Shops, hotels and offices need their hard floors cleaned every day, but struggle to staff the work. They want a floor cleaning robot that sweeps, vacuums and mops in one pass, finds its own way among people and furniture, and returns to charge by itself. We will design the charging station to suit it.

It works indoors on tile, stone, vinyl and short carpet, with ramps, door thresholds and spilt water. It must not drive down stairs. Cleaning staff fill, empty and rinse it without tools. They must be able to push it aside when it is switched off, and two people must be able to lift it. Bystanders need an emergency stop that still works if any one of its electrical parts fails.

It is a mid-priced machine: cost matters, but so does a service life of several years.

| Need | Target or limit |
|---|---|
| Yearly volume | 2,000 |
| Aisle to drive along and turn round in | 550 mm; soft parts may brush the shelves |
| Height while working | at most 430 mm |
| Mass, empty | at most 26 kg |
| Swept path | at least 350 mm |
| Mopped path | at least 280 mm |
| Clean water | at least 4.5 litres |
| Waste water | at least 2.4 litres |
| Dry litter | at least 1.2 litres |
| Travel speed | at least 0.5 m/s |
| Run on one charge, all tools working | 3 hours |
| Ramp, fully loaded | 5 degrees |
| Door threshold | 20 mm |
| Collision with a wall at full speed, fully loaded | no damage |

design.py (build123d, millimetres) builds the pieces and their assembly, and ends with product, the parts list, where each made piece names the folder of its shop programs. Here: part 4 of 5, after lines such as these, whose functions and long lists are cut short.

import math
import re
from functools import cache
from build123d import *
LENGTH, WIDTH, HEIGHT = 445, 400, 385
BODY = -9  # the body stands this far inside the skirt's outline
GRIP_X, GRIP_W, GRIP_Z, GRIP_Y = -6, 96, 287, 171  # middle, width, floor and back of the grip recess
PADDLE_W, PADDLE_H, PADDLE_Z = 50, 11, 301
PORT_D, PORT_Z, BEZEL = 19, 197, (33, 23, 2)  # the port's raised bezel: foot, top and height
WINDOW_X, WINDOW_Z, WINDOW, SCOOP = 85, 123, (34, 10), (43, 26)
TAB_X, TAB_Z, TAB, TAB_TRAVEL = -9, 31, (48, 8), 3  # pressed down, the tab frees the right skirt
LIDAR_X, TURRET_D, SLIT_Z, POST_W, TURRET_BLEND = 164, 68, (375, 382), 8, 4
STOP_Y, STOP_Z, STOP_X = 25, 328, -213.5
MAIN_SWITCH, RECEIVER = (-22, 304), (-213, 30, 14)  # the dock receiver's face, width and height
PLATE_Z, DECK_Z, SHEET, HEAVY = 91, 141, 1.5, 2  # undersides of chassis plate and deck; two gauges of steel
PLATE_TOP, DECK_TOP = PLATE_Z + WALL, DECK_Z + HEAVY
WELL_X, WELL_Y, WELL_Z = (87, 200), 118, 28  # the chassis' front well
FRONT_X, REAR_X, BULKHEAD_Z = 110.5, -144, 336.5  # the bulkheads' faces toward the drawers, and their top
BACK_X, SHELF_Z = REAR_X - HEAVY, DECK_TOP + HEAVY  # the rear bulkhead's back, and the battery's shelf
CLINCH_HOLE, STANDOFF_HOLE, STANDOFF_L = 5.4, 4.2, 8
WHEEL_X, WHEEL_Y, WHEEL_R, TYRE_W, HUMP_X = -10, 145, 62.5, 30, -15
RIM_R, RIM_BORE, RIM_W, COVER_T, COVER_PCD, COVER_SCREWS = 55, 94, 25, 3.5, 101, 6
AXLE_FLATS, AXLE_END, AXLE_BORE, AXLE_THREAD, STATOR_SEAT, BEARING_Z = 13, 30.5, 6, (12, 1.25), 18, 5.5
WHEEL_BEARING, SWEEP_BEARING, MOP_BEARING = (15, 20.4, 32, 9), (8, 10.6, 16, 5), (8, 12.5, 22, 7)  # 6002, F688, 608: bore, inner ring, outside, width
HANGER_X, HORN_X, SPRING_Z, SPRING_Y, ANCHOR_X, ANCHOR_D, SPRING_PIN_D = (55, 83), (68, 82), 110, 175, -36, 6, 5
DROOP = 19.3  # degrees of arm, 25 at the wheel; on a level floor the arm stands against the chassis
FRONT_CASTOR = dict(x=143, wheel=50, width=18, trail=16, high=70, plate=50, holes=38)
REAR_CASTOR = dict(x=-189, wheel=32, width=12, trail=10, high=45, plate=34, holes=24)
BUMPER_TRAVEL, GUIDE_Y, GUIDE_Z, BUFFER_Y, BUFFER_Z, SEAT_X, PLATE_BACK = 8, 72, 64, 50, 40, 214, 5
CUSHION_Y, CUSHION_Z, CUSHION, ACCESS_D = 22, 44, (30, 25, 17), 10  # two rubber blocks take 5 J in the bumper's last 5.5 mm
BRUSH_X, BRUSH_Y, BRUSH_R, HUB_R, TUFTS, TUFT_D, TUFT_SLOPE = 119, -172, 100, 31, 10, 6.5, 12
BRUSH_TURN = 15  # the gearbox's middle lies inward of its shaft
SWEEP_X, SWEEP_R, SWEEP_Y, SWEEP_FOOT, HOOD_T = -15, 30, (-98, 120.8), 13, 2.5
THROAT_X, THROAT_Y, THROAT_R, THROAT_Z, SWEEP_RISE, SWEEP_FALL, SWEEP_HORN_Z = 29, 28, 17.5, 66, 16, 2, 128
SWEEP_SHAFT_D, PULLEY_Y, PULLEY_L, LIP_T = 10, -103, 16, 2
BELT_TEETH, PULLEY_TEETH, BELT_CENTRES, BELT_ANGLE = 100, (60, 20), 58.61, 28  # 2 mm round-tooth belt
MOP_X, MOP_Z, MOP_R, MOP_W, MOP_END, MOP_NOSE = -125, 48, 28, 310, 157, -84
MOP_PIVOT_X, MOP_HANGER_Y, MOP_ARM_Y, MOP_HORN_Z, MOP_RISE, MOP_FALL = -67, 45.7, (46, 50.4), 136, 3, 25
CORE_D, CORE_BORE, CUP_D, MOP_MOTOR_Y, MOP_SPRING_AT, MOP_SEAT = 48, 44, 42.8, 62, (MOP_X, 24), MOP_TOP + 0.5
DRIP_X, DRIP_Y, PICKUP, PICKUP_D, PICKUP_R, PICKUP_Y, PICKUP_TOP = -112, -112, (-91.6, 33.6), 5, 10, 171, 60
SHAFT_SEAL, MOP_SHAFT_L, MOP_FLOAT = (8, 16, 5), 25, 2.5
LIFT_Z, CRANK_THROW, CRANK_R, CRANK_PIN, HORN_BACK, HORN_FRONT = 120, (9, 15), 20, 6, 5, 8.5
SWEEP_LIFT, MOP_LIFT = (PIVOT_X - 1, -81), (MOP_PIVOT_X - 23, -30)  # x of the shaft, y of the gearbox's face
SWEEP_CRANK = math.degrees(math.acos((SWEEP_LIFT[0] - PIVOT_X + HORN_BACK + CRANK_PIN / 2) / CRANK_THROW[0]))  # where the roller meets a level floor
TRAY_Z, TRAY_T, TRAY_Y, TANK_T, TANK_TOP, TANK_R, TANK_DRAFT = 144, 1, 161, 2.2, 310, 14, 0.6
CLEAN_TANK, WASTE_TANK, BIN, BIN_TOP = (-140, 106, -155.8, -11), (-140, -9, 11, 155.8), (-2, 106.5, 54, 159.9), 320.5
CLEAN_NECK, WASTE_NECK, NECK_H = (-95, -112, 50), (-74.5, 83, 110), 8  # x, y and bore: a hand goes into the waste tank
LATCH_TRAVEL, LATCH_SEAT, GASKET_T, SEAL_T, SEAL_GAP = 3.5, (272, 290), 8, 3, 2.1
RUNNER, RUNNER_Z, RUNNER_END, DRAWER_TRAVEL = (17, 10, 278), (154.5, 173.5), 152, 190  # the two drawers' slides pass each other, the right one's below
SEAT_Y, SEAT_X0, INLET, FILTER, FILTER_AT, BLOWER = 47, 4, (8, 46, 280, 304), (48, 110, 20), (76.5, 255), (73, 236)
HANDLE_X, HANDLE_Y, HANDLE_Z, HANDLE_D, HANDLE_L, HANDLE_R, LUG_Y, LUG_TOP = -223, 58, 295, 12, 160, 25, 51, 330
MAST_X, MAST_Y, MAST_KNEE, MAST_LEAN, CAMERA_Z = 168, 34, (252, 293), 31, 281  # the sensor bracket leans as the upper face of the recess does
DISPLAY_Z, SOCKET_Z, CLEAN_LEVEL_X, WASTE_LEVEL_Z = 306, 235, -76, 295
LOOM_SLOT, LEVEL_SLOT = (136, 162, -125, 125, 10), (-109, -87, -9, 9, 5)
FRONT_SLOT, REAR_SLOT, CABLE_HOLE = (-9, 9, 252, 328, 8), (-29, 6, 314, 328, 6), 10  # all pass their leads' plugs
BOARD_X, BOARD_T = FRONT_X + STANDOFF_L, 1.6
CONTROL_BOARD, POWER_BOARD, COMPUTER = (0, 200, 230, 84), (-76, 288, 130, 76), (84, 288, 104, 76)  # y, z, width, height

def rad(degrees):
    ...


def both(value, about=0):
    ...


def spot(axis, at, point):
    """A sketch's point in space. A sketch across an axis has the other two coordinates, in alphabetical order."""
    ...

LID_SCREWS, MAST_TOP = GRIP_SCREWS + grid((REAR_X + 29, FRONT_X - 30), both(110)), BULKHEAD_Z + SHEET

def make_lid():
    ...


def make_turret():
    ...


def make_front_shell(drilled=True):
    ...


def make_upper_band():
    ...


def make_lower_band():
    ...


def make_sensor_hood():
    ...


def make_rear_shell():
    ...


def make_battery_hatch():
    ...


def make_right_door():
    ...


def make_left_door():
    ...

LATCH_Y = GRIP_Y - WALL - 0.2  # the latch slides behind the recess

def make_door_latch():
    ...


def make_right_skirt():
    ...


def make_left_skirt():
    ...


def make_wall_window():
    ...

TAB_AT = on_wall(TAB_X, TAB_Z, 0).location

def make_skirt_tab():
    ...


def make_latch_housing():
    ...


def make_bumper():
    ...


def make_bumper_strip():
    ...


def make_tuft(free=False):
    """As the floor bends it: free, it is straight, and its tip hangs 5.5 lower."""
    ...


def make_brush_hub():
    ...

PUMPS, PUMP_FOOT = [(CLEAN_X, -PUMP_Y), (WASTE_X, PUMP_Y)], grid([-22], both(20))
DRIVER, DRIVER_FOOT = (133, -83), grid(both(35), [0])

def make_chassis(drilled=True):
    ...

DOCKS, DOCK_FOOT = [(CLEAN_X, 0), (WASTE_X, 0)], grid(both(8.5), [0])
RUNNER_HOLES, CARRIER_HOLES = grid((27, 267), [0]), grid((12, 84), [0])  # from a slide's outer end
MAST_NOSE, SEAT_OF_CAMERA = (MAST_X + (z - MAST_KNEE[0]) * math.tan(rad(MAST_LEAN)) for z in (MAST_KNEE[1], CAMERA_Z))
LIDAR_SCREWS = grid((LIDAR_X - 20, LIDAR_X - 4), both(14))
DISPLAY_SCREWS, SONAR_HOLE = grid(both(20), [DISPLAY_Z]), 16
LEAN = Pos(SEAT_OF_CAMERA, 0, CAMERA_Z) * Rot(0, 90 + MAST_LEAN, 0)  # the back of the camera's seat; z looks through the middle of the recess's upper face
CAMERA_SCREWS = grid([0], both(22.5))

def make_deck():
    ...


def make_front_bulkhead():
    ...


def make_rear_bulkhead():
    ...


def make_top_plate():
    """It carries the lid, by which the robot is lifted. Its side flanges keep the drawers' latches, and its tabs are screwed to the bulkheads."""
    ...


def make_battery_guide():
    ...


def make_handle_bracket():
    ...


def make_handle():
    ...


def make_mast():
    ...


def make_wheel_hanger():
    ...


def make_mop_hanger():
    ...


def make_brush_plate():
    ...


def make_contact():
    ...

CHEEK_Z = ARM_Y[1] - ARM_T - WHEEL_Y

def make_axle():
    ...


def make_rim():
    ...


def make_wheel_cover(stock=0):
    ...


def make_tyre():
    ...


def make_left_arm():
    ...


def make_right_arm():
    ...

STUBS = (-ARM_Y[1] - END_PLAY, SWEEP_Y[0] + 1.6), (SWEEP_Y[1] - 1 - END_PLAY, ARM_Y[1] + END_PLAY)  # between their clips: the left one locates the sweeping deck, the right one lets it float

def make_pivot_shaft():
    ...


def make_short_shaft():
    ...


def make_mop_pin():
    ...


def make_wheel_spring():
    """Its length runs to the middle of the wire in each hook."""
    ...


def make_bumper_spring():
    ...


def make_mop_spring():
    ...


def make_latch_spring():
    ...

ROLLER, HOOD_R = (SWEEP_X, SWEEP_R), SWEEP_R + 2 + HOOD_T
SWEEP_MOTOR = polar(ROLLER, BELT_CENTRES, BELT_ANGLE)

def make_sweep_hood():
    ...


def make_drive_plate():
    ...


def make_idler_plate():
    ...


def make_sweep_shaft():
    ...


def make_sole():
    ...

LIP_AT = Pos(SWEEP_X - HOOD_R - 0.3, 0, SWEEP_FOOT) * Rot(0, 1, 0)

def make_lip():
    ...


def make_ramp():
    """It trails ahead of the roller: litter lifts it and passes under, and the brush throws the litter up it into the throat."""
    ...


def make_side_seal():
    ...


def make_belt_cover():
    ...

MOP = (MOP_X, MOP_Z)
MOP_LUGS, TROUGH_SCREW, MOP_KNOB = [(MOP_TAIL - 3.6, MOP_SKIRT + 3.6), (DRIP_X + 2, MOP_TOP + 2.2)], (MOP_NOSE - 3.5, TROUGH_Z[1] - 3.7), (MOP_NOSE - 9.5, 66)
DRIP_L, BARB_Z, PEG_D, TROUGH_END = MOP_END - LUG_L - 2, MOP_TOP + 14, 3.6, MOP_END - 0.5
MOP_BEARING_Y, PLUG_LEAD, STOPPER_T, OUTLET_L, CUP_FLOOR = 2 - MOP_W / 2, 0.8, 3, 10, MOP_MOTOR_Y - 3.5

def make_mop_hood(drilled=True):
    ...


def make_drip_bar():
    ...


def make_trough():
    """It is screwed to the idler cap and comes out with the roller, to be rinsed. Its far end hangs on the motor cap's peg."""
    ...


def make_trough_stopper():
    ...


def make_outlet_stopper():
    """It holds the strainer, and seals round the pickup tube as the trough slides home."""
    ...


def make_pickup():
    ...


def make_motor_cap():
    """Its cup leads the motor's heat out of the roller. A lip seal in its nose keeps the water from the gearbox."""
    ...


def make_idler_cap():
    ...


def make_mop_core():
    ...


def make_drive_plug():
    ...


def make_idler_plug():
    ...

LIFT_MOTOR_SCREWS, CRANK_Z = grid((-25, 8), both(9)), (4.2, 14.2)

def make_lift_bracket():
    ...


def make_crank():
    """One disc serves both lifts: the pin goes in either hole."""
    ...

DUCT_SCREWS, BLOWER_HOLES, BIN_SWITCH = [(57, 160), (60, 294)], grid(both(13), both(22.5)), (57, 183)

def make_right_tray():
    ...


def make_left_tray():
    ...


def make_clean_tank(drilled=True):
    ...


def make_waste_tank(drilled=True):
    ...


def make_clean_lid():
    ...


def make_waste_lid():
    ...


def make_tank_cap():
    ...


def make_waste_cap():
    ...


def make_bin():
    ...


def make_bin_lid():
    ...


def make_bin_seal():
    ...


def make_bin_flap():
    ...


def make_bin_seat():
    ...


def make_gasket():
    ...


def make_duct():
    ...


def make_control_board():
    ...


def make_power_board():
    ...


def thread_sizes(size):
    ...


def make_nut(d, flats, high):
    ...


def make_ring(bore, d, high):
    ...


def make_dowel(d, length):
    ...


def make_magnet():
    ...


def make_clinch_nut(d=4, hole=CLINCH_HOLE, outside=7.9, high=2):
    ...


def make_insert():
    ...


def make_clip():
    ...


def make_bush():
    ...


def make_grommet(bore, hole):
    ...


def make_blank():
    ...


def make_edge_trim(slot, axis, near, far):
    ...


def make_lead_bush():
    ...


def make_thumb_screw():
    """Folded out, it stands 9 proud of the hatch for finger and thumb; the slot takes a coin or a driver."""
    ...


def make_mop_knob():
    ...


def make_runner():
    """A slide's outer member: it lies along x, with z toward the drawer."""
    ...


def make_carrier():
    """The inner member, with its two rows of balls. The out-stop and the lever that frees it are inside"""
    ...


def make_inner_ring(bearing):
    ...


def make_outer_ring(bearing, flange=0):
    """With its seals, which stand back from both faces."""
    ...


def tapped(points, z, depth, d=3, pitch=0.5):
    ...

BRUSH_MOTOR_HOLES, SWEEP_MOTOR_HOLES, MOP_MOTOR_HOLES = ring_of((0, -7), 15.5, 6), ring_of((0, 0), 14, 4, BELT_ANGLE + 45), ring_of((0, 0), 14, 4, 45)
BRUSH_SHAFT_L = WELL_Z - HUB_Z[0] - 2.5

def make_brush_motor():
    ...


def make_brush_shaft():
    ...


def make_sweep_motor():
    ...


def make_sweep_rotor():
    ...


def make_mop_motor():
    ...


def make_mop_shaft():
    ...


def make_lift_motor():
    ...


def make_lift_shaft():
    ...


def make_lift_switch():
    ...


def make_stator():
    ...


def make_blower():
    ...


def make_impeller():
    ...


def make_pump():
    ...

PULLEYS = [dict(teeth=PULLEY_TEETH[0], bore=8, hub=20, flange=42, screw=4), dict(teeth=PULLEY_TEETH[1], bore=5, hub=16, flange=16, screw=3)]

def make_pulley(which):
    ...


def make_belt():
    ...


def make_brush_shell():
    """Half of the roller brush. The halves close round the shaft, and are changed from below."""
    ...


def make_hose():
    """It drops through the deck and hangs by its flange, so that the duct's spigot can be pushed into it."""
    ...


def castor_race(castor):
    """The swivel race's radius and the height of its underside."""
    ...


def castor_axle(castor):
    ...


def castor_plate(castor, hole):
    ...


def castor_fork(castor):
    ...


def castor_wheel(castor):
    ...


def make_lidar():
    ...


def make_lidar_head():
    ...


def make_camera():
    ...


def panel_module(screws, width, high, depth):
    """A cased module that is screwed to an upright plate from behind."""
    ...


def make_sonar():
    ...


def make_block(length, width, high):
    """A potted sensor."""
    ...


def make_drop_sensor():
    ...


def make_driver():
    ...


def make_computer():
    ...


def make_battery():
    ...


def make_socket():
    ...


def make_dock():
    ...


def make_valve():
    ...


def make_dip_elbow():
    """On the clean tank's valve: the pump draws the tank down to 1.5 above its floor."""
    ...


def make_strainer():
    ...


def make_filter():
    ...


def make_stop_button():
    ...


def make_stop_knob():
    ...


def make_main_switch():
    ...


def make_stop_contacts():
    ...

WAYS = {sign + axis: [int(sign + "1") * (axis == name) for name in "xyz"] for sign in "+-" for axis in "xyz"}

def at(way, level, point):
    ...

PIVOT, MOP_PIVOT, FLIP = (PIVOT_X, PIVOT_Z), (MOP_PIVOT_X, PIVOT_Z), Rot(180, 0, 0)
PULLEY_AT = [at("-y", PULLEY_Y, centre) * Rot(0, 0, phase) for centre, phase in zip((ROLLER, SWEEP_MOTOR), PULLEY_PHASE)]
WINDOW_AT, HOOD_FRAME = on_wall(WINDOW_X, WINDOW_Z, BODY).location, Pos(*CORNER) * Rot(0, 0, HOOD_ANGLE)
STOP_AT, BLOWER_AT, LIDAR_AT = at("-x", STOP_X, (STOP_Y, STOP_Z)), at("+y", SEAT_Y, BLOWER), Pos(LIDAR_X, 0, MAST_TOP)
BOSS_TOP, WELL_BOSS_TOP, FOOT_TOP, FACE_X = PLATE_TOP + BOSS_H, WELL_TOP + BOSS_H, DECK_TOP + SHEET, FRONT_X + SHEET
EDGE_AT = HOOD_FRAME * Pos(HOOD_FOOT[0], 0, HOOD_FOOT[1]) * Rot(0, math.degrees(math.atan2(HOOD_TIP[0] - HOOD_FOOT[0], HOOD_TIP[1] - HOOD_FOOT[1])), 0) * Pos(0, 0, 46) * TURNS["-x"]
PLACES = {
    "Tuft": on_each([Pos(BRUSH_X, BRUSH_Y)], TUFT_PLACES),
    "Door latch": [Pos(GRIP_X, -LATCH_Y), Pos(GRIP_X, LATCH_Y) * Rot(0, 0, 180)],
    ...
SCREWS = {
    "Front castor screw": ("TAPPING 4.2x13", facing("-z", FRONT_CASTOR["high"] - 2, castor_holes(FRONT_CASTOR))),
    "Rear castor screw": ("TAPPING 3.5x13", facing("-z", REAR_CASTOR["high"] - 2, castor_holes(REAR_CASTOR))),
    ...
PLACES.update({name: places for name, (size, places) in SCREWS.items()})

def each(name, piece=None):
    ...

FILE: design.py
def copies(name, *numbers):
    return [f"{name}-{n}" for n in numbers or range(1, len(PLACES.get(name, "1")) + 1)]


def all_of(*names):
    """A name stands for all its copies, unless it ends in a copy's number."""
    return [copy for name in names for copy in ([name] if name[-1].isdigit() else copies(name))]


def put(names, way, travel=60):
    return [{"put": all_of(*names.split(", ")) if names[0] != "@" else [names], "from": WAYS.get(way, way) if isinstance(way, str) else way, "travel": travel}]


def fix(name, *numbers, travel=None):
    """Steps for copies that go in against their own z: one step for each direction."""
    steps, travel = {}, travel or (thread_sizes(SCREWS[name][0])[2] + 2 if name in SCREWS else 10)
    for copy in copies(name, *numbers):
        way = tuple(round(v, 4) + 0 for v in Plane(PLACES[name][int(copy.split("-")[-1]) - 1]).z_dir)
        steps.setdefault(way, {"put": [], "from": list(way), "travel": travel})["put"].append(copy)
    return list(steps.values())


def bench(name, first, *steps):
    return [{"group": name, "steps": [{"put": all_of(*first.split(", "))}] + sum(steps, [])}]


def joined(how, *pairs):
    """Each pair is (copies, what they are joined to): one copy for all, or one for each."""
    return [[a, b, how] for first, second in pairs for a, b in zip(all_of(first), all_of(second) * len(all_of(first)))]


# Plugs, each at (y, z), and looms
def plug_row(names, z, ys):
    return {name: (y, z) for name, y in zip(names.split(", "), ys)}


LOW_ROW, HIGH_ROW = CONTROL_BOARD[1] - 32, CONTROL_BOARD[1] + 32
CONTROL_PLUGS = {
    **plug_row("side brush, wall sensor, wheel bus, right front drop, right bumper, sweep lift, sweep lift switch, clean pump", LOW_ROW, range(-94, 0, 12)),
    **plug_row("mop lift, mop lift switch, right rear drop, waste pump, left bumper, left rear drop, left front drop, mop motor", LOW_ROW, range(10, 100, 12)),
    **plug_row("supply, sweep motor, blower", HIGH_ROW, (-96, -74, -36)),
    **plug_row("clean level, waste level, sonar, receiver, display, computer link, edge sensor", HIGH_ROW, (-20, -10, 16, 28, 44, 64, 90)),
    **plug_row("monitor input, bin switch", HIGH_ROW, (-55, 77)),
    **plug_row("right wheel drop, left wheel drop", LOW_ROW + 18, both(108)),
    **plug_row("right corner drop, left corner drop", LOW_ROW + 30, both(108)),
    "battery data": (-36, HIGH_ROW - 14),
}
POWER_PLUGS = {
    **plug_row("wheel supply, control supply, monitor, right contact, left contact", POWER_BOARD[1] - 24, (-120, -96, -78, -62, -48)),
    "stop": (-26, 262), "main switch": (-22, 282), "battery": (-40, 302), "computer supply": (-104, 318),
}
PLUGS = {name: (BOARD_X + BOARD_T, *place) for name, place in {**CONTROL_PLUGS, **POWER_PLUGS}.items()}


def cable(d, start, way, body="frame", finish="black rubber", bend=3):
    """Each word of the way names where the next straight ends, and the bends' radius is bend diameters. The last bend rides on body."""
    corners, through = [Vector(PLUGS.get(start, start))], []
    for word in way.split():
        moves = dict(re.findall(r"([xyz])(-?[\d.]+)", word))
        corners.append(Vector([float(moves.get(axis, value)) for axis, value in zip("xyz", corners[-1])]))
    ways = [(b - a).normalized() for a, b in zip(corners, corners[1:])]
    for corner, before, after in zip(corners, ways[:1] + ways, ways + ways[-1:]):
        cut = bend * d * math.tan(rad(before.get_angle(after)) / 2)
        for point, heading in ((corner - before * cut, before), (corner + after * cut, after)):
            if not through or math.dist(through[-1][1], point) > 0.8:
                through.append(["frame", [round(v, 2) for v in point], [round(v, 3) for v in heading]])
    for point in through[-3:]:
        point[0] = body
    return {"d": d, "finish": finish, "through": through}


if __name__ == "__main__":
    assembly = Compound(children=[
        Pos() * make_chassis(),  # Chassis-1
        Pos() * make_lid(),  # Lid-1
        Pos(LIDAR_X, 0) * make_turret(),  # Turret-1
        Pos() * make_front_shell(),  # Front shell-1
        Pos() * make_upper_band(),  # Upper band-1
        Pos() * make_lower_band(),  # Lower band-1
        HOOD_FRAME * make_sensor_hood(),  # Sensor hood-1
        Pos() * make_rear_shell(),  # Rear shell-1
        Pos() * make_battery_hatch(),  # Battery hatch-1
        Pos() * make_right_door(),  # Right door-1
        Pos() * make_left_door(),  # Left door-1
        *each("Door latch", make_door_latch()),  # Door latch
        *each("Latch spring", make_latch_spring()),  # Latch spring
        Pos() * make_right_skirt(),  # Right skirt-1
        Pos() * make_left_skirt(),  # Left skirt-1
        WINDOW_AT * make_wall_window(),  # Wall window-1
        TAB_AT * make_skirt_tab(),  # Skirt tab-1
        TAB_AT * make_latch_housing(),  # Latch housing-1
        Pos() * make_bumper(),  # Bumper-1
        Pos() * make_bumper_strip(),  # Bumper strip-1
        *each("Bumper spring", make_bumper_spring()),  # Bumper spring
        *each("Bumper washer", make_ring(4.3, 9, 0.8)),  # Bumper washer
        *each("Bumper magnet", make_magnet()),  # Bumper magnet
        *each("Bumper switch", make_block(14, 10, 5)),  # Bumper switch
        *each("Bumper cushion", make_block(*CUSHION)),  # Bumper cushion
        *each("Blanking plug", make_blank()),  # Blanking plug

        Pos() * make_deck(),  # Deck-1
        Pos() * make_edge_trim(LOOM_SLOT, "z", DECK_Z, DECK_TOP),  # Loom trim-1
        Pos() * make_edge_trim(LEVEL_SLOT, "z", DECK_Z, DECK_TOP),  # Level trim-1
        Pos() * make_edge_trim(FRONT_SLOT, "x", FRONT_X, FACE_X),  # Front trim-1
        Pos() * make_edge_trim(REAR_SLOT, "x", BACK_X, REAR_X),  # Rear trim-1
        Pos() * make_front_bulkhead(),  # Front bulkhead-1
        Pos() * make_rear_bulkhead(),  # Rear bulkhead-1
        Pos() * make_top_plate(),  # Top plate-1
        Pos() * make_mast(),  # Mast-1
        *each("Battery guide", make_battery_guide()),  # Battery guide
        Pos() * make_handle_bracket(),  # Handle bracket-1
        Pos(HANDLE_X, 0, HANDLE_Z) * make_handle(),  # Handle-1
        *each("Friction washer", make_ring(5.3, 10, 1)),  # Friction washer
        *each("Handle nut", make_nut(5, 8, 6.2)),  # Handle nut
        *each("Charging contact", make_contact()),  # Charging contact

        *each("Wheel hanger", make_wheel_hanger()),  # Wheel hanger
        Pos() * make_right_arm(),  # Right arm-1
        Pos() * make_left_arm(),  # Left arm-1
        at("+y", sum(STUBS[0]) / 2, PIVOT) * make_pivot_shaft(),  # Pivot shaft-1
        at("+y", sum(STUBS[1]) / 2, PIVOT) * make_short_shaft(),  # Short pivot shaft-1
        *each("Arm magnet", make_magnet()),  # Arm magnet
        *each("Wheel switch", make_block(14, 10, 5)),  # Wheel switch
        *each("Bush", make_bush()),  # Bush
        *each("Clip", make_clip()),  # Clip
        *each("Spring anchor", make_dowel(ANCHOR_D, 50)),  # Spring anchor
        *each("Wheel spring", make_wheel_spring()),  # Wheel spring
        *each("Spring pin nut", make_nut(5, 8, 2.5)),  # Spring pin nut
        *each("Axle", make_axle()),  # Axle
        *each("Stator", make_stator()),  # Stator
        *each("Rotor", make_ring(84, RIM_BORE - 0.06, 16)),  # Rotor
        *each("Rim", make_rim()),  # Rim
        *each("Wheel cover", make_wheel_cover()),  # Wheel cover
        *each("Tyre", make_tyre()),  # Tyre
        *each("Wheel bearing inner", make_inner_ring(WHEEL_BEARING)),  # Wheel bearing inner
        *each("Wheel bearing outer", make_outer_ring(WHEEL_BEARING)),  # Wheel bearing outer
        *each("Encoder", make_ring(26, 48, 1.6)),  # Encoder
        *each("Encoder ring", make_ring(38.2, 44, 3)),  # Encoder ring
        *each("Axle spacer", make_ring(15.1, 20, CHEEK_Z - BEARING_Z - WHEEL_BEARING[3])),  # Axle spacer
        *each("Lead bush", make_lead_bush()),  # Lead bush
        *each("Axle washer", make_ring(13, 24, 2.5)),  # Axle washer
        *each("Axle nut", make_nut(AXLE_THREAD[0], 18, 6)),  # Axle nut
        Pos(FRONT_CASTOR["x"], 0) * castor_plate(FRONT_CASTOR, 4.8),  # Front castor plate-1
        Pos(FRONT_CASTOR["x"], 0) * castor_fork(FRONT_CASTOR),  # Front castor fork-1
        at("+y", 0, castor_axle(FRONT_CASTOR)) * castor_wheel(FRONT_CASTOR),  # Front castor wheel-1
        Pos(REAR_CASTOR["x"], 0) * castor_plate(REAR_CASTOR, 4),  # Rear castor plate-1
        Pos(REAR_CASTOR["x"], 0) * castor_fork(REAR_CASTOR),  # Rear castor fork-1
        at("+y", 0, castor_axle(REAR_CASTOR)) * castor_wheel(REAR_CASTOR),  # Rear castor wheel-1

        Pos() * make_brush_plate(),  # Brush plate-1
        Pos(BRUSH_X, BRUSH_Y, WELL_Z) * Rot(0, 0, BRUSH_TURN) * FLIP * make_brush_motor(),  # Brush motor-1
        at("-z", WELL_Z, (BRUSH_X, BRUSH_Y)) * make_brush_shaft(),  # Brush shaft-1
        Pos(BRUSH_X, BRUSH_Y) * make_brush_hub(),  # Brush hub-1
        *each("Tuft", make_tuft()),  # Tuft

        Pos() * make_sweep_hood(),  # Sweep hood-1
        Pos() * make_drive_plate(),  # Drive plate-1
        Pos() * make_idler_plate(),  # Idler plate-1
        Pos() * make_sole(),  # Sole-1
        LIP_AT * make_lip(),  # Lip-1
        Pos() * make_ramp(),  # Pickup ramp-1
        *each("Side seal", make_side_seal()),  # Side seal
        Pos() * make_belt_cover(),  # Belt cover-1
        at("+y", 0, ROLLER) * make_sweep_shaft(),  # Roller shaft-1
        *each("Brush shell", make_brush_shell()),  # Brush shell
        *each("Roller bearing inner", make_inner_ring(SWEEP_BEARING)),  # Roller bearing inner
        *each("Roller bearing outer", make_outer_ring(SWEEP_BEARING, 1.1)),  # Roller bearing outer
        at("-y", SWEEP_Y[0], SWEEP_MOTOR) * make_sweep_motor(),  # Sweep motor-1
        at("-y", SWEEP_Y[0], SWEEP_MOTOR) * make_sweep_rotor(),  # Sweep motor shaft-1
        PULLEY_AT[0] * make_pulley(0),  # Large pulley-1
        PULLEY_AT[1] * make_pulley(1),  # Small pulley-1
        at("-y", PULLEY_Y - 11.5, ROLLER) * Rot(0, 0, BELT_ANGLE) * make_belt(),  # Belt-1
        Pos(THROAT_X, THROAT_Y, THROAT_Z - 10) * make_hose(),  # Suction hose-1

        Pos() * make_mop_hanger(),  # Mop hanger-1
        at("+y", 0, MOP_PIVOT) * make_mop_pin(),  # Mop pin-1
        Pos() * make_mop_hood(),  # Mop hood-1
        Pos() * make_drip_bar(),  # Drip bar-1
        Pos() * make_trough(),  # Wringer trough-1
        Pos(0, STOPPER_T - MOP_END) * make_trough_stopper(),  # Trough stopper-1
        Pos(0, TROUGH_END) * make_outlet_stopper(),  # Outlet stopper-1
        at("-y", TROUGH_END - OUTLET_L + 4, PICKUP) * make_strainer(),  # Strainer-1

        Pos(*MOP_SPRING_AT, MOP_SEAT) * make_mop_spring(),  # Mop spring-1
        Pos() * make_pickup(),  # Pickup tube-1
        Pos() * make_motor_cap(),  # Motor cap-1
        Pos() * make_idler_cap(),  # Idler cap-1
        at("-y", MOP_MOTOR_Y, MOP) * make_mop_motor(),  # Mop motor-1
        at("-y", MOP_MOTOR_Y, MOP) * make_mop_shaft(),  # Mop motor shaft-1
        at("-y", MOP_END + HOOD_T, MOP) * make_ring(2.8, 39.6, 5),  # Cup seal-1
        at("-y", MOP_MOTOR_Y - 2.5, MOP) * make_ring(*SHAFT_SEAL),  # Shaft seal-1
        at("-y", -MOP_END, MOP_KNOB) * make_insert(),  # Knob insert-1
        at("+y", 0, MOP) * make_mop_core(),  # Mop core-1
        at("+y", -MOP_W / 2, MOP) * make_ring(CORE_D - 1, 2 * MOP_R, MOP_W),  # Mop sleeve-1
        at("+y", MOP_MOTOR_Y - MOP_SHAFT_L - MOP_FLOAT - 2, MOP) * make_drive_plug(),  # Drive plug-1
        at("+y", -MOP_W / 2, MOP) * make_idler_plug(),  # Idler plug-1
        at("+y", MOP_BEARING_Y, MOP) * make_inner_ring(MOP_BEARING),  # Mop bearing inner-1
        at("+y", MOP_BEARING_Y, MOP) * make_outer_ring(MOP_BEARING),  # Mop bearing outer-1
        at("+y", -MOP_END - HOOD_T - 2, MOP) * make_dowel(MOP_BEARING[0], 16),  # Mop spindle-1

        *each("Lift bracket", make_lift_bracket()),  # Lift bracket
        *each("Lift motor", make_lift_motor()),  # Lift motor
        *each("Lift shaft", make_lift_shaft()),  # Lift shaft
        *each("Lift switch", make_lift_switch()),  # Lift switch
        *each("Crank", make_crank()),  # Crank
        *each("Crank pin", make_dowel(CRANK_PIN, 20)),  # Crank pin
        *each("Crank magnet", make_magnet()),  # Crank magnet

        Pos() * make_right_tray(),  # Right tray-1
        Pos() * make_left_tray(),  # Left tray-1
        *each("Tray peg", make_ring(3, STANDOFF_HOLE, STANDOFF_L)),  # Tray peg
        *each("Runner", make_runner()),  # Runner
        *each("Runner carrier", make_carrier()),  # Runner carrier
        Pos() * make_clean_tank(),  # Clean tank-1
        Pos() * make_clean_lid(),  # Clean tank lid-1
        Pos() * make_waste_tank(),  # Waste tank-1
        Pos() * make_waste_lid(),  # Waste tank lid-1
        Pos(*CLEAN_NECK[:2], TANK_TOP + NECK_H) * make_tank_cap(),  # Tank cap-1
        Pos(*WASTE_NECK[:2], TANK_TOP + NECK_H) * make_waste_cap(),  # Waste cap-1
        *each("Tank valve", make_valve()),  # Tank valve
        *each("Valve washer", make_ring(14, 20, 2)),  # Valve washer
        *each("Valve nut", make_nut(14, 19, 4)),  # Valve nut
        PLACES["Tank valve"][0] * make_dip_elbow(),  # Dip elbow-1
        *each("Tank dock", make_dock()),  # Tank dock
        Pos(*PUMPS[0], BOSS_TOP) * make_pump(),  # Clean pump-1
        Pos(*PUMPS[1], BOSS_TOP) * make_pump(),  # Waste pump-1
        Pos() * make_bin(),  # Bin-1
        Pos() * make_bin_lid(),  # Bin lid-1
        Pos() * make_bin_seal(),  # Bin seal-1
        Pos() * make_bin_flap(),  # Bin flap-1
        at("+y", BIN[2], FILTER_AT) * make_filter(),  # Filter-1
        at("+y", BIN[2], BIN_SWITCH) * make_magnet(),  # Bin magnet-1
        at("+y", SEAT_Y + SHEET, BIN_SWITCH) * make_block(20, 14, 4.5),  # Bin switch-1
        Pos() * make_bin_seat(),  # Bin seat-1
        Pos() * make_gasket(),  # Bin gasket-1
        Pos() * make_duct(),  # Air duct-1
        BLOWER_AT * make_blower(),  # Blower-1
        BLOWER_AT * make_impeller(),  # Impeller-1

        Pos(BACK_X, 0, SHELF_Z) * make_battery(),  # Battery-1
        at("+x", REAR_X, (0, SOCKET_Z)) * make_socket(),  # Battery socket-1
        at("+x", BOARD_X, CONTROL_BOARD[:2]) * make_control_board(),  # Control board-1
        at("+x", BOARD_X, POWER_BOARD[:2]) * make_power_board(),  # Power board-1
        at("+x", BOARD_X, COMPUTER[:2]) * make_computer(),  # Computer-1
        Pos(*DRIVER, WELL_BOSS_TOP) * make_driver(),  # Wheel driver-1
        LIDAR_AT * make_lidar(),  # Lidar-1
        LIDAR_AT * make_lidar_head(),  # Lidar head-1
        LEAN * make_camera(),  # Depth camera-1
        at("+x", MAST_NOSE + SHEET, (0, DISPLAY_Z)) * panel_module(DISPLAY_SCREWS, 50, 24, 7),  # Display-1
        at("-x", RECEIVER[0] + 30, (0, DECK_Z - RECEIVER[2] / 2)) * make_block(*RECEIVER[1:], 30),  # Dock receiver-1
        at("+x", LENGTH / 2 + BODY - 0.1, (0, PORT_Z)) * make_sonar(),  # Sonar-1
        WINDOW_AT * Pos(0, DECK_Z - WINDOW_Z - 11.5, -5.6) * FLIP * make_block(28, 23, 7),  # Wall sensor-1
        EDGE_AT * make_block(12, 12, 3.5),  # Edge sensor-1
        *each("Drop sensor", make_drop_sensor()),  # Drop sensor
        *each("Level sensor", make_block(8, 16, 32)),  # Level sensor
        at("-x", STOP_X, MAIN_SWITCH) * make_main_switch(),  # Main switch-1
        STOP_AT * make_stop_button(),  # Stop button-1
        STOP_AT * make_stop_knob(),  # Stop knob-1
        STOP_AT * Pos(0, 0, -10.2) * make_ring(22, 28, 6),  # Stop nut-1
        STOP_AT * make_stop_contacts(),  # Stop contacts-1

        *each("Deck nut", make_clinch_nut()),  # Deck nut
        *each("Front nut", make_clinch_nut()),  # Front nut
        *each("Rear nut", make_clinch_nut()),  # Rear nut
        *each("Seat nut", make_clinch_nut()),  # Seat nut
        *each("Socket nut", make_clinch_nut(3, STANDOFF_HOLE, 6.3, 1.5)),  # Socket nut
        *each("Guide nut", make_clinch_nut()),  # Guide nut
        *each("Hatch nut", make_clinch_nut()),  # Hatch nut
        *each("Bracket nut", make_clinch_nut()),  # Bracket nut
        *each("Standoff", make_ring(3, STANDOFF_HOLE, STANDOFF_L)),  # Standoff
        at("+x", MAST_X, (0, PORT_Z)) * make_grommet(12, SONAR_HOLE),  # Grommet-1
        *each("Thumb screw", make_thumb_screw()),  # Thumb screw
        at("-y", -MOP_END - HOOD_T, MOP_KNOB) * make_mop_knob(),  # Mop knob-1
        *each("Front castor screw"),  # Front castor screw
        *each("Rear castor screw"),  # Rear castor screw
        *each("Hanger screw"),  # Hanger screw
        *each("Contact screw"),  # Contact screw
        *each("Brush plate screw"),  # Brush plate screw
        *each("Brush motor screw"),  # Brush motor screw
        *each("Hub screw"),  # Hub screw
        *each("Chassis screw"),  # Chassis screw
        *each("Drop screw"),  # Drop screw
        *each("Cover screw"),  # Cover screw
        *each("Spring pin"),  # Spring pin
        *each("Hood screw"),  # Hood screw
        *each("Sole screw"),  # Sole screw
        *each("Sweep motor screw"),  # Sweep motor screw
        *each("Large set screw"),  # Large set screw
        *each("Small set screw"),  # Small set screw
        *each("Mop motor screw"),  # Mop motor screw
        *each("Cap screw"),  # Cap screw
        *each("Lift motor screw"),  # Lift motor screw
        *each("Crank screw"),  # Crank screw
        *each("Bumper screw"),  # Bumper screw
        *each("Skirt screw"),  # Skirt screw
        *each("Toe screw"),  # Toe screw
        *each("Dock screw"),  # Dock screw
        *each("Deck screw"),  # Deck screw
        *each("Foot screw"),  # Foot screw
        *each("Mast screw"),  # Mast screw
        *each("Top plate screw"),  # Top plate screw
        *each("Seat screw"),  # Seat screw
        *each("Guide screw"),  # Guide screw
        *each("Bracket screw"),  # Bracket screw
        *each("Runner screw"),  # Runner screw
        *each("Tray screw"),  # Tray screw
        *each("Socket screw"),  # Socket screw
        *each("Duct screw"),  # Duct screw
        *each("Blower screw"),  # Blower screw
        *each("Board screw"),  # Board screw
        *each("Sensor screw"),  # Sensor screw
        *each("Front shell screw"),  # Front shell screw
        *each("Rear shell screw"),  # Rear shell screw
        *each("Turret screw"),  # Turret screw
        *each("Lid screw"),  # Lid screw
        *each("Door screw"),  # Door screw
        *each("Tongue screw"),  # Tongue screw
        *each("Handle bolt"),  # Handle bolt
    ])

    WHITE, BLACK, GREY, ORANGE, ZINC, STEEL = "white plastic", "black plastic", "#b4b6b8 plastic", "#e8a050 plastic", "zinc steel", "stainless steel"
    SHEET_STEEL = "galvanised steel DX51D"

    def made(material, finish, names, **words):
        return {name: {"folder": name.lower().replace(" ", "_"), "material": material, "finish": finish, **words} for name in names.split(", ")}

    def standard(size, names):
        return {name: {"bought": size} for name in names.split(", ")}

    def unit(name, material, finish, grams, **words):
        return {"bought": name, "material": material, "finish": finish, "grams": grams, **words}

    def hinge(name, on, moves, at, axis, **words):
        return {"name": name, "type": "hinge", "on": on, "moves": moves, "at": list(at), "axis": WAYS[axis], **words}

    def slide(name, on, moves, at, axis, travel, **words):
        return {"name": name, "type": "slide", "on": on, "moves": moves, "at": list(at), "axis": WAYS[axis], "range": [0, travel], **words}

    def stop(joint, at, *between):
        return {"joint": joint, "at": at, "between": list(between)}

    def drive(joint, fixed, moving, rated, peak, rpm, **words):
        return {"joint": joint, "by": [fixed, moving], "rated": rated, "peak": peak, "speed": 6 * rpm, **words}

    SIDES = [(1, "right", "-y", "+y", -1), (2, "left", "+y", "-y", 1)]  # copy number, name, outward, inward, sign of y
    HANDLE_UP, MOP_DOWN = 186.3, 104  # degrees: the handle leans on the lid; the mop's crank lets it onto a level floor
    PEGS = {"right": copies("Tray peg")[:2], "left": copies("Tray peg")[2:]}
    CASTORS = [("Front", FRONT_CASTOR), ("Rear", REAR_CASTOR)]
    HUB_MOTOR = "frameless outer-rotor brushless motor 94 mm, 24 V 60 W, 2 N m, 6 N m peak"
    BRUSH_MOTOR, MOP_MOTOR = "spur gear motor 37 mm with tapped D shaft, 30:1, 24 V, 200 rpm, 0.18 N m", "planetary gear motor 36 mm with end lead, 19:1, 24 V, 300 rpm, 0.6 N m"
    ROLLER_MOTOR, LIFT_MOTOR = "brushless motor 36 mm, 24 V 40 W, 3000 rpm, 0.11 N m, with Hall sensors and driver", "worm gear motor 24 V, 15 rpm, 1 N m, self-locking"
    FAN, LIDAR = "brushless suction motor with blower 70 mm, 24 V 110 W, 19.7 kPa, with driver", "360 degree lidar with brushless motor, 5 V 2 W, 10 Hz"
    STOP, COUPLING = "emergency stop switch 22 mm, 39 mm mushroom head, twist release, two closed contacts, 24 V 3 A", "self-sealing tank coupling 10 mm, acetal and EPDM"
    SLIDE = f"ball slide {RUNNER[0]} x {RUNNER[1]} x {RUNNER[2]}, opens {DRAWER_TRAVEL} to its out-stop, with release lever, 10 kg a pair"

    def wheel_steps(n, side, out, back, s):
        inner, outer, first = 2 * n - 1, 2 * n, 2 * COVER_SCREWS * (n - 1) + 1
        bearing = lambda k: f"Wheel bearing inner-{k}, Wheel bearing outer-{k}"
        return [
            *bench(f"{side} inner cover", f"Wheel cover-{inner}", put(bearing(inner), out), put(f"Encoder ring-{n}", out)),
            *bench(f"{side} outer cover", f"Wheel cover-{outer}", put(bearing(outer), back)),
            *bench(f"{side} rim", f"Rim-{n}", put(f"Rotor-{n}", out), put(f"Tyre-{n}", out)),
            *bench(f"{side} wheel", f"Axle-{n}", put(f"Stator-{n}", out), put(f"Encoder-{n}", back), put(f"@{side} rim", out),
                   put(f"@{side} inner cover", back), put(f"@{side} outer cover", out), fix("Cover screw", *range(first, first + 2 * COVER_SCREWS)), put(f"Axle spacer-{n}", out)),
            *bench(f"{side} arm", f"{side.title()} arm-1", fix("Bush", n, n + 2), put(f"Arm magnet-{n}", out), put(f"@{side} wheel", back), put(f"Axle washer-{n}", out), put(f"Axle nut-{n}", out), put(f"Lead bush-{n}", out)),
        ]

    def lift_steps(n):
        return [
            *bench(f"crank {n}", f"Crank-{n}", put(f"Crank pin-{n}", "-y"), put(f"Crank magnet-{n}", "+y")),
            *bench(f"lift {n}", f"Lift bracket-{n}", put(f"Lift motor-{n}, Lift shaft-{n}", "+y"), fix("Lift motor screw", *range(4 * n - 3, 4 * n + 1)),
                   put(f"Lift switch-{n}", "-y"), put(f"@crank {n}", "-y"), fix("Crank screw", n, travel=22)),
            *put(f"@lift {n}", "+z"),
        ]

    def drawer_steps(n, side, out, back, s):
        tank, name = ("Clean", "Waste")[n - 1], side.title()
        return [
            *bench(f"{side} valve", f"Tank valve-{n}", put(f"Valve washer-{n}", out)),
            *bench(f"{side} tank", f"{tank} tank-1", put(f"@{side} valve", back), fix("Valve nut", n), *[put("Dip elbow", out, 20)] * (2 - n),
                   put(f"{tank} tank lid-1", "+z"), put(("Tank cap", "Waste cap")[n - 1], "+z")),
            *bench(f"{side} tray", f"{name} tray-1", put(", ".join(PEGS[side]), "-z"), put(f"Runner carrier-{2 * n - 1}", "+x"), put(f"Runner carrier-{2 * n}", "-x"), fix("Tray screw", *range(4 * n - 3, 4 * n + 1))),
            *bench(f"{side} drawer", f"{name} door-1", put(f"Door latch-{n}", back), put(f"Latch spring-{n}", back), put(f"@{side} tray", back),
                   fix("Door screw", *range(4 * n - 3, 4 * n + 1)), fix("Tongue screw", 2 * n - 1, 2 * n), put(f"@{side} tank", "+z", 200), *[put("@bin", "+z", 200)] * (n - 1)),
            *put(f"@{side} drawer", out, 330),
        ]

    product = {
        "name": "Commercial floor cleaning robot",
        "yearly": 2000,
        "pieces": {
            **made("PC-ABS V0", GREY, "Chassis"),
            **made("PC-ABS", WHITE, "Lid, Turret, Front shell, Rear shell, Battery hatch, Right door, Left door, Right skirt, Left skirt, Latch housing, Bumper"),
            **made("PC", BLACK, "Upper band, Lower band, Sensor hood, Wall window"),  # smoked, and clear to infrared and the display's light
            **made("acetal (POM)", ORANGE, "Door latch, Skirt tab"),
            **made("rubber EPDM", "#b9b9b9 rubber", "Bumper strip"),
            **made("PA6", "#5a5a5a plastic", "Brush hub"),
            **made(SHEET_STEEL, ZINC, "Deck, Front bulkhead, Rear bulkhead, Top plate, Mast, Battery guide, Handle bracket, Bin seat, Wheel hanger, Mop hanger, Brush plate, Lift bracket"),
            **made("structural steel S355", ZINC, "Right arm, Left arm"),
            **made("stainless steel 304", STEEL, "Right tray, Left tray, Drive plate, Idler plate, Sole, Pickup tube"),
            **made("stainless steel 303", STEEL, "Pivot shaft, Short pivot shaft, Mop pin, Roller shaft"),
            **made("stainless steel 303", STEEL, "Axle", threads=[{"male": True, "d": AXLE_THREAD[0], "pitch": AXLE_THREAD[1], "from": [0, 0, CHEEK_Z + 4.4], "to": [0, 0, AXLE_END]}]),
            **made("aluminium 6061-T6", "aluminium", "Rim, Crank"),
            **made("aluminium 6063-T6", "aluminium", "Handle, Wringer trough, Mop core"),
            **made("aluminium A380", "aluminium", "Wheel cover, Motor cap"),
            **made("brass C260", "nickel", "Charging contact"),
            **made("spring steel", "steel", "Wheel spring"),
            **made("stainless steel 304", STEEL, "Bumper spring, Latch spring, Mop spring"),
            **made("rubber NR", "#3c3c3c rubber", "Tyre"),
            **made("rubber EPDM", "black rubber", "Lip, Pickup ramp, Side seal, Bin flap, Trough stopper, Outlet stopper"),
            **made("foam", "black rubber", "Bin gasket, Bin seal"),
            **made("PC-ABS", "#4a4d50 plastic", "Sweep hood, Belt cover, Mop hood, Drip bar, Idler cap, Drive plug, Idler plug, Air duct"),
            **made("PP", "#cfe3f0 plastic", "Clean tank, Clean tank lid"),
            **made("PP", "#8c9094 plastic", "Waste tank, Waste tank lid"),
            **made("rubber EPDM", "#e8a050 rubber", "Tank cap, Waste cap"),
            **made("PC", "clear", "Bin"),
            **made("PC", "#4a4d50 plastic", "Bin lid"),
            **made("FR4", "green plastic", "Control board, Power board"),

            **{name: {"bought": size} for name, (size, places) in SCREWS.items()},  # metric screws and plain nuts go in with thread locker, which is not listed
            **standard("CLINCH M4", "Deck nut, Front nut, Rear nut, Seat nut, Guide nut, Hatch nut, Bracket nut"),
            **standard("CLINCH M3", "Socket nut"),
            **standard("INSERT M4x8", "Knob insert"),
            **standard(f"STANDOFF M3x{STANDOFF_L}", "Standoff, Tray peg"),
            **standard("ISO4035 M12x1.25", "Axle nut"),
            **standard("ISO7089 M12", "Axle washer"),
            **standard("ISO4035 M5", "Spring pin nut"),
            **standard("ISO7040 M5", "Handle nut"),
            **standard("ISO7089 M4", "Bumper washer"),
            **standard("NYLON M5", "Friction washer"),
            **standard("DIN6799 6", "Clip"),
            **standard("ISO2338 6x50", "Spring anchor"),
            **standard("ISO2338 6x20", "Crank pin"),
            **standard("ISO2338 8x16", "Mop spindle"),  # h8: the roller pulls off it by hand
            **standard("MAGNET 6x3", "Bumper magnet, Crank magnet, Arm magnet, Bin magnet"),
            **standard("BEARING 6002", "Wheel bearing inner, Wheel bearing outer"),
            **standard("BEARING 608", "Mop bearing inner, Mop bearing outer"),
            "Roller bearing inner": unit("flanged ball bearing F688-2RS, 8 x 16 x 5", "steel", "steel", 1.3),
            "Roller bearing outer": unit("flanged ball bearing F688-2RS, 8 x 16 x 5", "steel", "steel", 3),
            "Bush": unit("flanged plain bush 8 x 10 x 4, flange 15, plastic", "acetal", "dark grey plastic", 0.3),
            "Runner": unit(SLIDE, "steel", ZINC, 92, threads=tapped(RUNNER_HOLES, 0, 4.2)),
            "Runner carrier": unit(SLIDE, "steel", ZINC, 85, threads=tapped(CARRIER_HOLES, RUNNER[1], -5)),
            "Bumper cushion": unit("self-adhesive rubber buffer 30 x 25 x 17, 50 Shore A", "rubber", "black rubber", 15),
            "Blanking plug": unit("rubber blanking plug for a 10 mm hole, 3 mm panel", "rubber", "black rubber", 0.6, flexible=True),
            "Axle spacer": unit("steel spacer ring 15 x 20 x 3.5", "steel", ZINC, 3.7),
            "Grommet": unit("rubber grommet for a 16 mm hole, 16 x 12, 1.5 mm panel", "rubber", "black rubber", 1.1, flexible=True),
            **{f"{name} trim": unit("edge trim for sheet to 2 mm, cut to length", "rubber", "black rubber", grams, flexible=True) for name, grams in (("Loom", 3), ("Level", 0.4), ("Front", 1), ("Rear", 0.5))},
            "Lead bush": unit("nylon cable bush for a 6 mm hole, bore 4.4", "PA6", BLACK, 0.2),
            "Cup seal": unit("rubber cable entry plug 39 mm", "rubber", "black rubber", 6),
            "Shaft seal": unit("rotary shaft seal 8 x 16 x 5, type A, NBR", "rubber NBR", "black rubber", 1),
            "Strainer": unit("stainless mesh strainer tube 6.4 x 200, 0.5 mm mesh, 5 mm neck", "stainless steel", STEEL, 5),
            "Dip elbow": unit("push-in stem elbow 4 mm, PP", "PP", WHITE, 0.6),
            "Thumb screw": unit("thumb screw M4 x 10 with a folding D-ring and a slot, head 14 x 14", "steel", ZINC, 11, threads=[{"male": True, "d": 4, "pitch": 0.7, "from": [0, 0, 0], "to": [0, 0, -10]}]),
            "Mop knob": unit("star knob 22 mm on a tall collar, 26 high, stainless stud M4 x 10", "PA6", BLACK, 6, threads=[{"male": True, "d": 4, "pitch": 0.7, "from": [0, 0, 0], "to": [0, 0, -10]}]),
            "Stator": unit(HUB_MOTOR, "steel", "copper", 520),
            "Rotor": unit(HUB_MOTOR, "steel", "blackened steel", 170),
            "Encoder": unit("off-axis magnetic encoder board 5 V, with commutation outputs", "FR4", "green plastic", 5),
            "Encoder ring": unit("multipole encoder ring magnet 44 x 38 x 3", "ferrite", BLACK, 5),
            **{f"{name} castor {part}": unit(f"swivel castor {castor['wheel']} mm, plate {castor['plate']} x {castor['plate']}", material, finish, round(share * castor["wheel"] ** 2))
               for name, castor in CASTORS for part, material, finish, share in (("plate", "steel", ZINC, 0.026), ("fork", "steel", ZINC, 0.022), ("wheel", "PA6", GREY, 0.014))},
            "Brush motor": unit(BRUSH_MOTOR, "steel", ZINC, 153, threads=tapped(BRUSH_MOTOR_HOLES, 0, -4)),
            "Brush shaft": unit(BRUSH_MOTOR, "steel", "steel", 4, threads=tapped([(0, 0)], BRUSH_SHAFT_L, -8)),
            "Tuft": unit("nylon bristle tuft 6.5 x 87", "nylon bristles", "#2b2b2b plastic", 1.6, flexible=True),
            "Brush shell": unit("half shell of a split spiral roller brush 60 x 214, bore 10, with its clamp screws", "nylon bristles", "#2b2b2b plastic", 75),
            "Sweep motor": unit(ROLLER_MOTOR, "steel", "blackened steel", 210, threads=tapped(SWEEP_MOTOR_HOLES, 0, -5)),
            "Sweep motor shaft": unit(ROLLER_MOTOR, "steel", "steel", 50),
            **{f"{name} pulley": unit(f"timing pulley GT2, {p['teeth']} teeth, 6 mm belt, bore {p['bore']}", "aluminium 6061", "aluminium", grams,
                                      threads=[{"male": False, "d": p["screw"], "pitch": pitch, "from": [p["bore"] / 2, 0, 3.5], "to": [p["hub"] / 2, 0, 3.5]}])
               for name, p, grams, pitch in zip(("Large", "Small"), PULLEYS, (31.5, 6), (0.7, 0.5))},
            "Belt": unit("timing belt round-tooth 2 mm, 6 wide, endless, 200 long, 100 teeth", "rubber", "black rubber", 1.5, flexible=True),
            "Suction hose": unit("corrugated suction hose 35 mm with soft cuffs, one flanged, 88 long", "rubber", "black rubber", 26, flexible=True),
            "Mop motor": unit(MOP_MOTOR, "steel", ZINC, 366, threads=tapped(MOP_MOTOR_HOLES, 0, -6)),
            "Mop motor shaft": unit(MOP_MOTOR, "steel", "steel", 9),
            "Mop sleeve": unit("microfibre mop roller sleeve 56 x 48 x 310", "fabric", "#d9dee3 fabric", 60),
            "Lift motor": unit(LIFT_MOTOR, "steel", ZINC, 150, threads=tapped(LIFT_MOTOR_SCREWS, 0, -5)),
            "Lift shaft": unit(LIFT_MOTOR, "steel", "steel", 4),
            "Lift switch": unit("twin Hall switch board 5 V", "FR4", "green plastic", 3),
            "Clean pump": unit("peristaltic metering pump 24 V 5 W, 0.1 l/min, shut at rest", "PP", BLACK, 110),
            "Waste pump": unit("self-priming diaphragm water pump 24 V 5 W, 0.6 l/min", "PP", BLACK, 110),
            "Tank valve": unit(COUPLING + ", panel plug M14 x 1", "acetal", WHITE, 4, threads=[{"male": True, "d": 14, "pitch": 1, "from": [0, 0, -21], "to": [0, 0, -12]}]),
            "Valve washer": unit("flat EPDM washer 14 x 20 x 2", "rubber EPDM", "black rubber", 0.4),
            "Valve nut": unit("plastic panel nut M14 x 1", "acetal", WHITE, 0.9, threads=tapped([(0, 0)], 0, 4, 14, 1)),
            "Tank dock": unit(COUPLING + ", socket", "acetal", WHITE, 14, threads=tapped(DOCK_FOOT, 0, 7)),
            "Filter": unit("pleated filter H13 with foam pre-filter, 48 x 110 x 20, foam edged", "foam", WHITE, 28),  # glass-fibre paper in a foam edge
            "Blower": unit(FAN, "PA6-GF30", BLACK, 240, threads=tapped(BLOWER_HOLES, 0, -5)),
            "Impeller": unit(FAN, "aluminium", "aluminium", 30),
            "Battery": unit("lithium-ion battery pack 25.2 V 18.8 Ah, 7S4P 21700, with protection board and thermistor", "PC-ABS V0", "#30343a plastic", 2800),
            "Battery socket": unit("blind-mate battery socket 30 A with signal pins", "PA6", BLACK, 20),
            "Computer": unit("navigation computer 5 V 9 W with heat sink, 4G, Wi-Fi and Bluetooth", "FR4", "#33404a plastic", 160),
            "Wheel driver": unit("two-channel brushless servo driver 24 V, 2 x 10 A peak, CAN, with short-circuit braking", "aluminium", "black aluminium", 140),
            "Lidar": unit(LIDAR, "PC", BLACK, 110, threads=tapped([(x - LIDAR_X, y) for x, y in LIDAR_SCREWS], 0, 6)),
            "Lidar head": unit(LIDAR, "PC", BLACK, 45),
            "Depth camera": unit("infrared depth camera 5 V 2.5 W, USB", "aluminium", BLACK, 70, threads=tapped(CAMERA_SCREWS, SHEET, 6)),
            "Display": unit("status display module 5 V 0.3 W", "PC", BLACK, 12, threads=tapped([(y, 0) for y, z in DISPLAY_SCREWS], 0, 5)),
            "Dock receiver": unit("infrared docking receiver 5 V, self-adhesive", "PC", BLACK, 12),
            "Sonar": unit("ultrasonic range sensor 19 mm, 5 V", "PC", BLACK, 8),
            "Wall sensor": unit("infrared time-of-flight wall sensor 5 V, self-adhesive", "PC", BLACK, 5),
            "Edge sensor": unit("infrared time-of-flight sensor 5 V", "PC", BLACK, 1),
            "Drop sensor": unit("infrared drop sensor 5 V", "PC", BLACK, 4),
            "Level sensor": unit("capacitive level switch 5 V, self-adhesive", "ABS", WHITE, 6),
            **{f"{name} switch": unit("potted Hall switch 5 V, 10 mT, self-adhesive", "ABS", BLACK, 1.5) for name in ("Bumper", "Wheel")},
            "Bin switch": unit("potted Hall switch 5 V with rear lead, self-adhesive", "ABS", BLACK, 2),
            "Main switch": unit("round snap-in rocker switch 20 mm, 30 V DC 20 A", "PA6", BLACK, 6),
            "Stop button": unit(STOP, "PA6", BLACK, 14, threads=[{"male": True, "d": 22, "pitch": 1.5, "from": [0, 0, -13], "to": [0, 0, -0.5]}]),
            "Stop knob": unit(STOP, "PA6", "#c8413c plastic", 14),
            "Stop nut": unit(STOP, "PA6", GREY, 4, threads=tapped([(0, 0)], 0, 6, 22, 1.5)),
            "Stop contacts": unit(STOP, "PA6", GREY, 28),
        },
        "bodies": {
            "frame": ["Chassis-1"],
            **{f"{side} arm": all_of(f"{side.title()} arm-1", *[f"{name}-{n}" for name in ("Axle", "Stator", "Encoder", "Axle spacer", "Axle washer", "Axle nut", "Lead bush", "Spring pin", "Arm magnet")])
               + copies("Bush", n, n + 2) + copies("Spring pin nut", n, n + 2) + copies("Wheel bearing inner", 2 * n - 1, 2 * n) for n, side, *_ in SIDES},
            **{f"{side} wheel": [f"{name}-{n}" for name in ("Tyre", "Rim", "Rotor", "Encoder ring")] + copies("Wheel cover", 2 * n - 1, 2 * n) + copies("Wheel bearing outer", 2 * n - 1, 2 * n)
               + copies("Cover screw")[2 * COVER_SCREWS * (n - 1):2 * COVER_SCREWS * n] for n, side, *_ in SIDES},
            **{f"{name.lower()} castor {part}": [f"{name} castor {part}-1"] for name, castor in CASTORS for part in ("fork", "wheel")},
            "side brush": all_of("Brush hub", "Tuft", "Brush shaft", "Hub screw"),
            "sweeping deck": all_of("Sweep hood", "Drive plate", "Idler plate", "Sole", "Lip", "Pickup ramp", "Side seal", "Belt cover", "Belt", "Sweep motor", "Roller bearing outer", "Bush-5", "Bush-6",
                                    "Hood screw", "Sole screw", "Sweep motor screw"),
            "sweeping roller": all_of("Brush shell", "Roller shaft", "Roller bearing inner", "Large pulley", "Large set screw"),
            "sweep motor rotor": all_of("Sweep motor shaft", "Small pulley", "Small set screw"),
            "mop deck": all_of("Mop hood", "Drip bar", "Wringer trough", "Trough stopper", "Outlet stopper", "Strainer", "Pickup tube", "Motor cap", "Idler cap", "Mop motor", "Cup seal", "Shaft seal",
                               "Mop spindle", "Mop bearing inner", "Mop motor screw", "Cap screw", "Knob insert", "Mop knob"),
            "mop roller": all_of("Mop core", "Mop sleeve", "Drive plug", "Idler plug", "Mop bearing outer", "Mop motor shaft"),
            **{f"{deck} crank": [f"{name}-{n}" for name in ("Crank", "Crank pin", "Crank magnet", "Crank screw", "Lift shaft")] for n, deck in ((1, "sweep"), (2, "mop"))},
            "lidar head": ["Lidar head-1"],
            "impeller": ["Impeller-1"],
            "bumper": all_of("Bumper", "Bumper strip", "Bumper magnet", "Bumper washer", "Bumper screw"),
            "right drawer": all_of("Right tray", "Right door", "Clean tank", "Clean tank lid", "Tank cap-1", "Tank valve-1", "Valve washer-1", "Valve nut-1", "Dip elbow", "Latch spring-1")
            + copies("Door screw")[:4] + copies("Tongue screw", 1, 2) + copies("Runner carrier", 1, 2) + copies("Tray screw")[:4] + PEGS["right"],
            "left drawer": all_of("Left tray", "Left door", "Waste tank", "Waste tank lid", "Waste cap", "Tank valve-2", "Valve washer-2", "Valve nut-2", "Latch spring-2", "Bin", "Bin lid", "Bin seal", "Bin flap", "Bin magnet", "Filter")
            + copies("Door screw")[4:] + copies("Tongue screw", 3, 4) + copies("Runner carrier", 3, 4) + copies("Tray screw")[4:] + PEGS["left"],
            **{f"{side} latch": [f"Door latch-{n}"] for n, side, *_ in SIDES},
            "handle": ["Handle-1"],
            "right skirt": all_of("Right skirt", "Wall window", "Latch housing", "Latch spring-3"),
            "skirt latch": ["Skirt tab-1"],
            "stop knob": ["Stop knob-1"],
        },
        "joins": [
            *joined("glue", ("Upper band", "Front shell"), ("Lower band", "Front shell"), ("Sonar", "Front shell"), ("Sensor hood", "Upper band"), ("Edge sensor", "Sensor hood"),
                    ("Wall window", "Right skirt"), ("Wall sensor", "Deck"), ("Latch housing", "Right skirt"), ("Bumper strip", "Bumper"), ("Bumper switch", "Chassis"),
                    ("Bumper cushion", "Chassis"), ("Wheel switch", "Chassis"), ("Arm magnet-1", "Right arm"), ("Arm magnet-2", "Left arm"), ("Dock receiver", "Deck"),
                    ("Bin switch", "Bin seat"), ("Bin magnet", "Bin lid"), ("Pickup ramp", "Sole"), ("Side seal-1", "Drive plate"), ("Side seal-2", "Idler plate"),
                    ("Level sensor-1", "Deck"), ("Level sensor-2", "Rear bulkhead"), ("Lift switch", "Lift bracket"), ("Tyre", "Rim"), ("Rotor", "Rim"), ("Encoder", "Stator"),
                    ("Encoder ring-1", "Wheel cover-1"), ("Encoder ring-2", "Wheel cover-3"), ("Lip", "Sweep hood"), ("Bin gasket", "Bin seat"), ("Spring anchor", "Chassis"),
                    ("Bumper magnet", "Bumper"), ("Pickup tube", "Motor cap"), ("Mop bearing outer", "Idler plug"), ("Idler plug", "Mop core"), ("Drive plug", "Mop core"),
                    ("Stator", "Axle"), ("Mop spindle", "Idler cap"), ("Crank magnet", "Crank"), ("Trough stopper", "Wringer trough"), ("Bin seal", "Bin lid"), ("Bin flap", "Bin lid")),
            *joined("snap", ("Main switch", "Rear shell"), ("Bin lid", "Bin")),
            *joined("weld", ("Clean tank lid", "Clean tank"), ("Waste tank lid", "Waste tank"), ("Drip bar", "Mop hood")),
            *joined("overmould", ("Tuft", "Brush hub")),
            *joined("clamp", ("Brush shell", "Roller shaft")),
            # Nuts, pegs and standoffs are self-clinching, their serrations undrawn; the bearings' inner rings are push fits between shoulders
            *joined("press", ("Deck nut", "Deck"), ("Front nut", "Front bulkhead"), ("Rear nut", "Rear bulkhead"), ("Socket nut", "Rear bulkhead"), ("Standoff", "Front bulkhead"), ("Seat nut", "Bin seat"), ("Hatch nut", "Battery guide"),
                    ("Bracket nut", "Handle bracket"), *[(peg, f"{side.title()} tray") for side in PEGS for peg in PEGS[side]], *[(f"Guide nut-{k}", f"Battery guide-{(k + 1) // 2}") for k in range(1, 5)],
                    *[(f"Bush-{k + 1}", f"{name}-1") for k, name in enumerate(("Right arm", "Left arm") * 2 + ("Drive plate", "Idler plate"))],
                    ("Lead bush", "Axle"), ("Wheel bearing outer", "Wheel cover"),
                    *[(f"Wheel bearing inner-{k}", f"Axle-{(k + 1) // 2}") for k in range(1, 5)],
                    ("Roller bearing inner", "Roller shaft"), ("Roller bearing outer-1", "Drive plate"), ("Roller bearing outer-2", "Idler plate"),
                    ("Suction hose", "Air duct"), ("Suction hose", "Sweep hood"), ("Cup seal", "Motor cap"), ("Mop bearing inner", "Mop spindle"),
                    ("Mop sleeve", "Mop core"), ("Crank pin", "Crank"), ("Shaft seal", "Motor cap"), ("Knob insert", "Mop hood"),
                    ("Outlet stopper", "Wringer trough"), ("Strainer", "Outlet stopper"), ("Dip elbow", "Tank valve-1"),
                    ("Tank cap", "Clean tank lid"), ("Waste cap", "Waste tank lid"), ("Bin seal", "Bin"), ("Filter", "Bin lid")),
            *joined("rests", ("Clean tank", "Right tray"), ("Waste tank", "Left tray"), ("Bin", "Left tray")),
        ],

        "joints": [
            *[joint for n, side, out, back, s in SIDES for joint in (
                hinge(f"{side} suspension", "frame", f"{side} arm", spot("y", s * WHEEL_Y, PIVOT), "+y", range=[-DROOP, 0]),
                hinge(f"{side} wheel", f"{side} arm", f"{side} wheel", (WHEEL_X, s * WHEEL_Y, WHEEL_R), "+y"),
                slide(f"{side} drawer", "frame", f"{side} drawer", (GRIP_X, s * TRAY_Y, RUNNER_Z[n - 1]), out, DRAWER_TRAVEL, after={f"{side} latch": LATCH_TRAVEL}),
                slide(f"{side} latch", f"{side} drawer", f"{side} latch", (GRIP_X, s * LATCH_Y, PADDLE_Z), "-z", LATCH_TRAVEL))],
            *[joint for name, castor in CASTORS for end in [name.lower()] for joint in (
                hinge(f"{end} swivel", "frame", f"{end} castor fork", (castor["x"], 0, castor_race(castor)[1]), "+z", holds_by="load"),
                hinge(f"{end} castor", f"{end} castor fork", f"{end} castor wheel", spot("y", 0, castor_axle(castor)), "+y"))],
            hinge("side brush", "frame", "side brush", (BRUSH_X, BRUSH_Y, WELL_Z), "+z"),
            hinge("sweep lift", "frame", "sweep crank", (*SWEEP_LIFT, LIFT_Z), "-y", range=[-SWEEP_CRANK, 180 - SWEEP_CRANK]),
            hinge("sweeping deck", "frame", "sweeping deck", spot("y", 0, PIVOT), "+y", range=[-SWEEP_FALL, SWEEP_RISE]),  # both decks can sink into a hollow of the floor, and are raised for a step
            hinge("sweeping roller", "sweeping deck", "sweeping roller", spot("y", 0, ROLLER), "-y"),
            hinge("sweep motor", "sweeping deck", "sweep motor rotor", spot("y", SWEEP_Y[0], SWEEP_MOTOR), "-y"),
            hinge("mop lift", "frame", "mop crank", (*MOP_LIFT, LIFT_Z), "+y", range=[0, 180]),
            hinge("mop deck", "frame", "mop deck", spot("y", 0, MOP_PIVOT), "+y", range=[-MOP_FALL, MOP_RISE]),
            hinge("mop roller", "mop deck", "mop roller", spot("y", MOP_MOTOR_Y, MOP), "-y"),
            hinge("lidar", "frame", "lidar head", (LIDAR_X, 0, MAST_TOP + 26), "+z"),
            hinge("blower", "frame", "impeller", spot("y", SEAT_Y - 24, BLOWER), "+y"),
            slide("bumper", "frame", "bumper", (WELL_X[1], 0, GUIDE_Z), "-x", BUMPER_TRAVEL),
            slide("right skirt", "frame", "right skirt", (TAB_X, -WIDTH / 2, PLATE_TOP), "-y", 120, comes_out=True, after={"skirt latch": TAB_TRAVEL}),
            slide("skirt latch", "right skirt", "skirt latch", (TAB_X, -WIDTH / 2, TAB_Z), "-z", TAB_TRAVEL),
            hinge("handle", "frame", "handle", (HANDLE_X, 0, HANDLE_Z), "+y", range=[-1.2, HANDLE_UP], holds_by=["Friction washer-1", "Handle-1"]),
            slide("stop button", "frame", "stop knob", (STOP_X, STOP_Y, STOP_Z), "+x", 5),
        ],
        "stops": [
            *[stop(f"{side} suspension", end, f"{side.title()} arm-1", "Chassis-1") for n, side, *_ in SIDES for end in (-DROOP, 0)],
            *[stop(f"{side} latch", end, f"Door latch-{n}", f"{side.title()} door-1") for n, side, *_ in SIDES for end in (0, LATCH_TRAVEL)],
            stop("sweeping deck", SWEEP_RISE, "Drive plate-1", "Chassis-1"),
            *[stop("skirt latch", end, "Skirt tab-1", "Right skirt-1") for end in (0, TAB_TRAVEL)],
            stop("mop deck", MOP_RISE, "Mop hood-1", "Chassis-1"),
            stop("handle", HANDLE_UP, "Handle-1", "Lid-1"),
            stop("bumper", 0, "Bumper washer-1", "Chassis-1"),
            stop("bumper", BUMPER_TRAVEL, "Bumper-1", "Chassis-1"),
        ],
        "couples": [{"follows": "sweep motor", "drive": "sweeping roller", "between": ["Small pulley-1", "Large pulley-1"], "belt": "Belt-1"}],
        "followers": [{"joint": "sweeping deck", "between": ["Drive plate-1", "Crank pin-1"], "toward": -1}, {"joint": "mop deck", "between": ["Mop hood-1", "Crank pin-2"], "toward": -1}],
        "bends": [["Tuft-8", "Rim-1"], ["Tuft-8", "Rotor-1"]] + [[cushion, "Bumper-1"] for cushion in copies("Bumper cushion")],  # bristles brush the wheel when it hangs right down
        "slings": [["Suction hose-1", "frame", "sweeping deck"]],
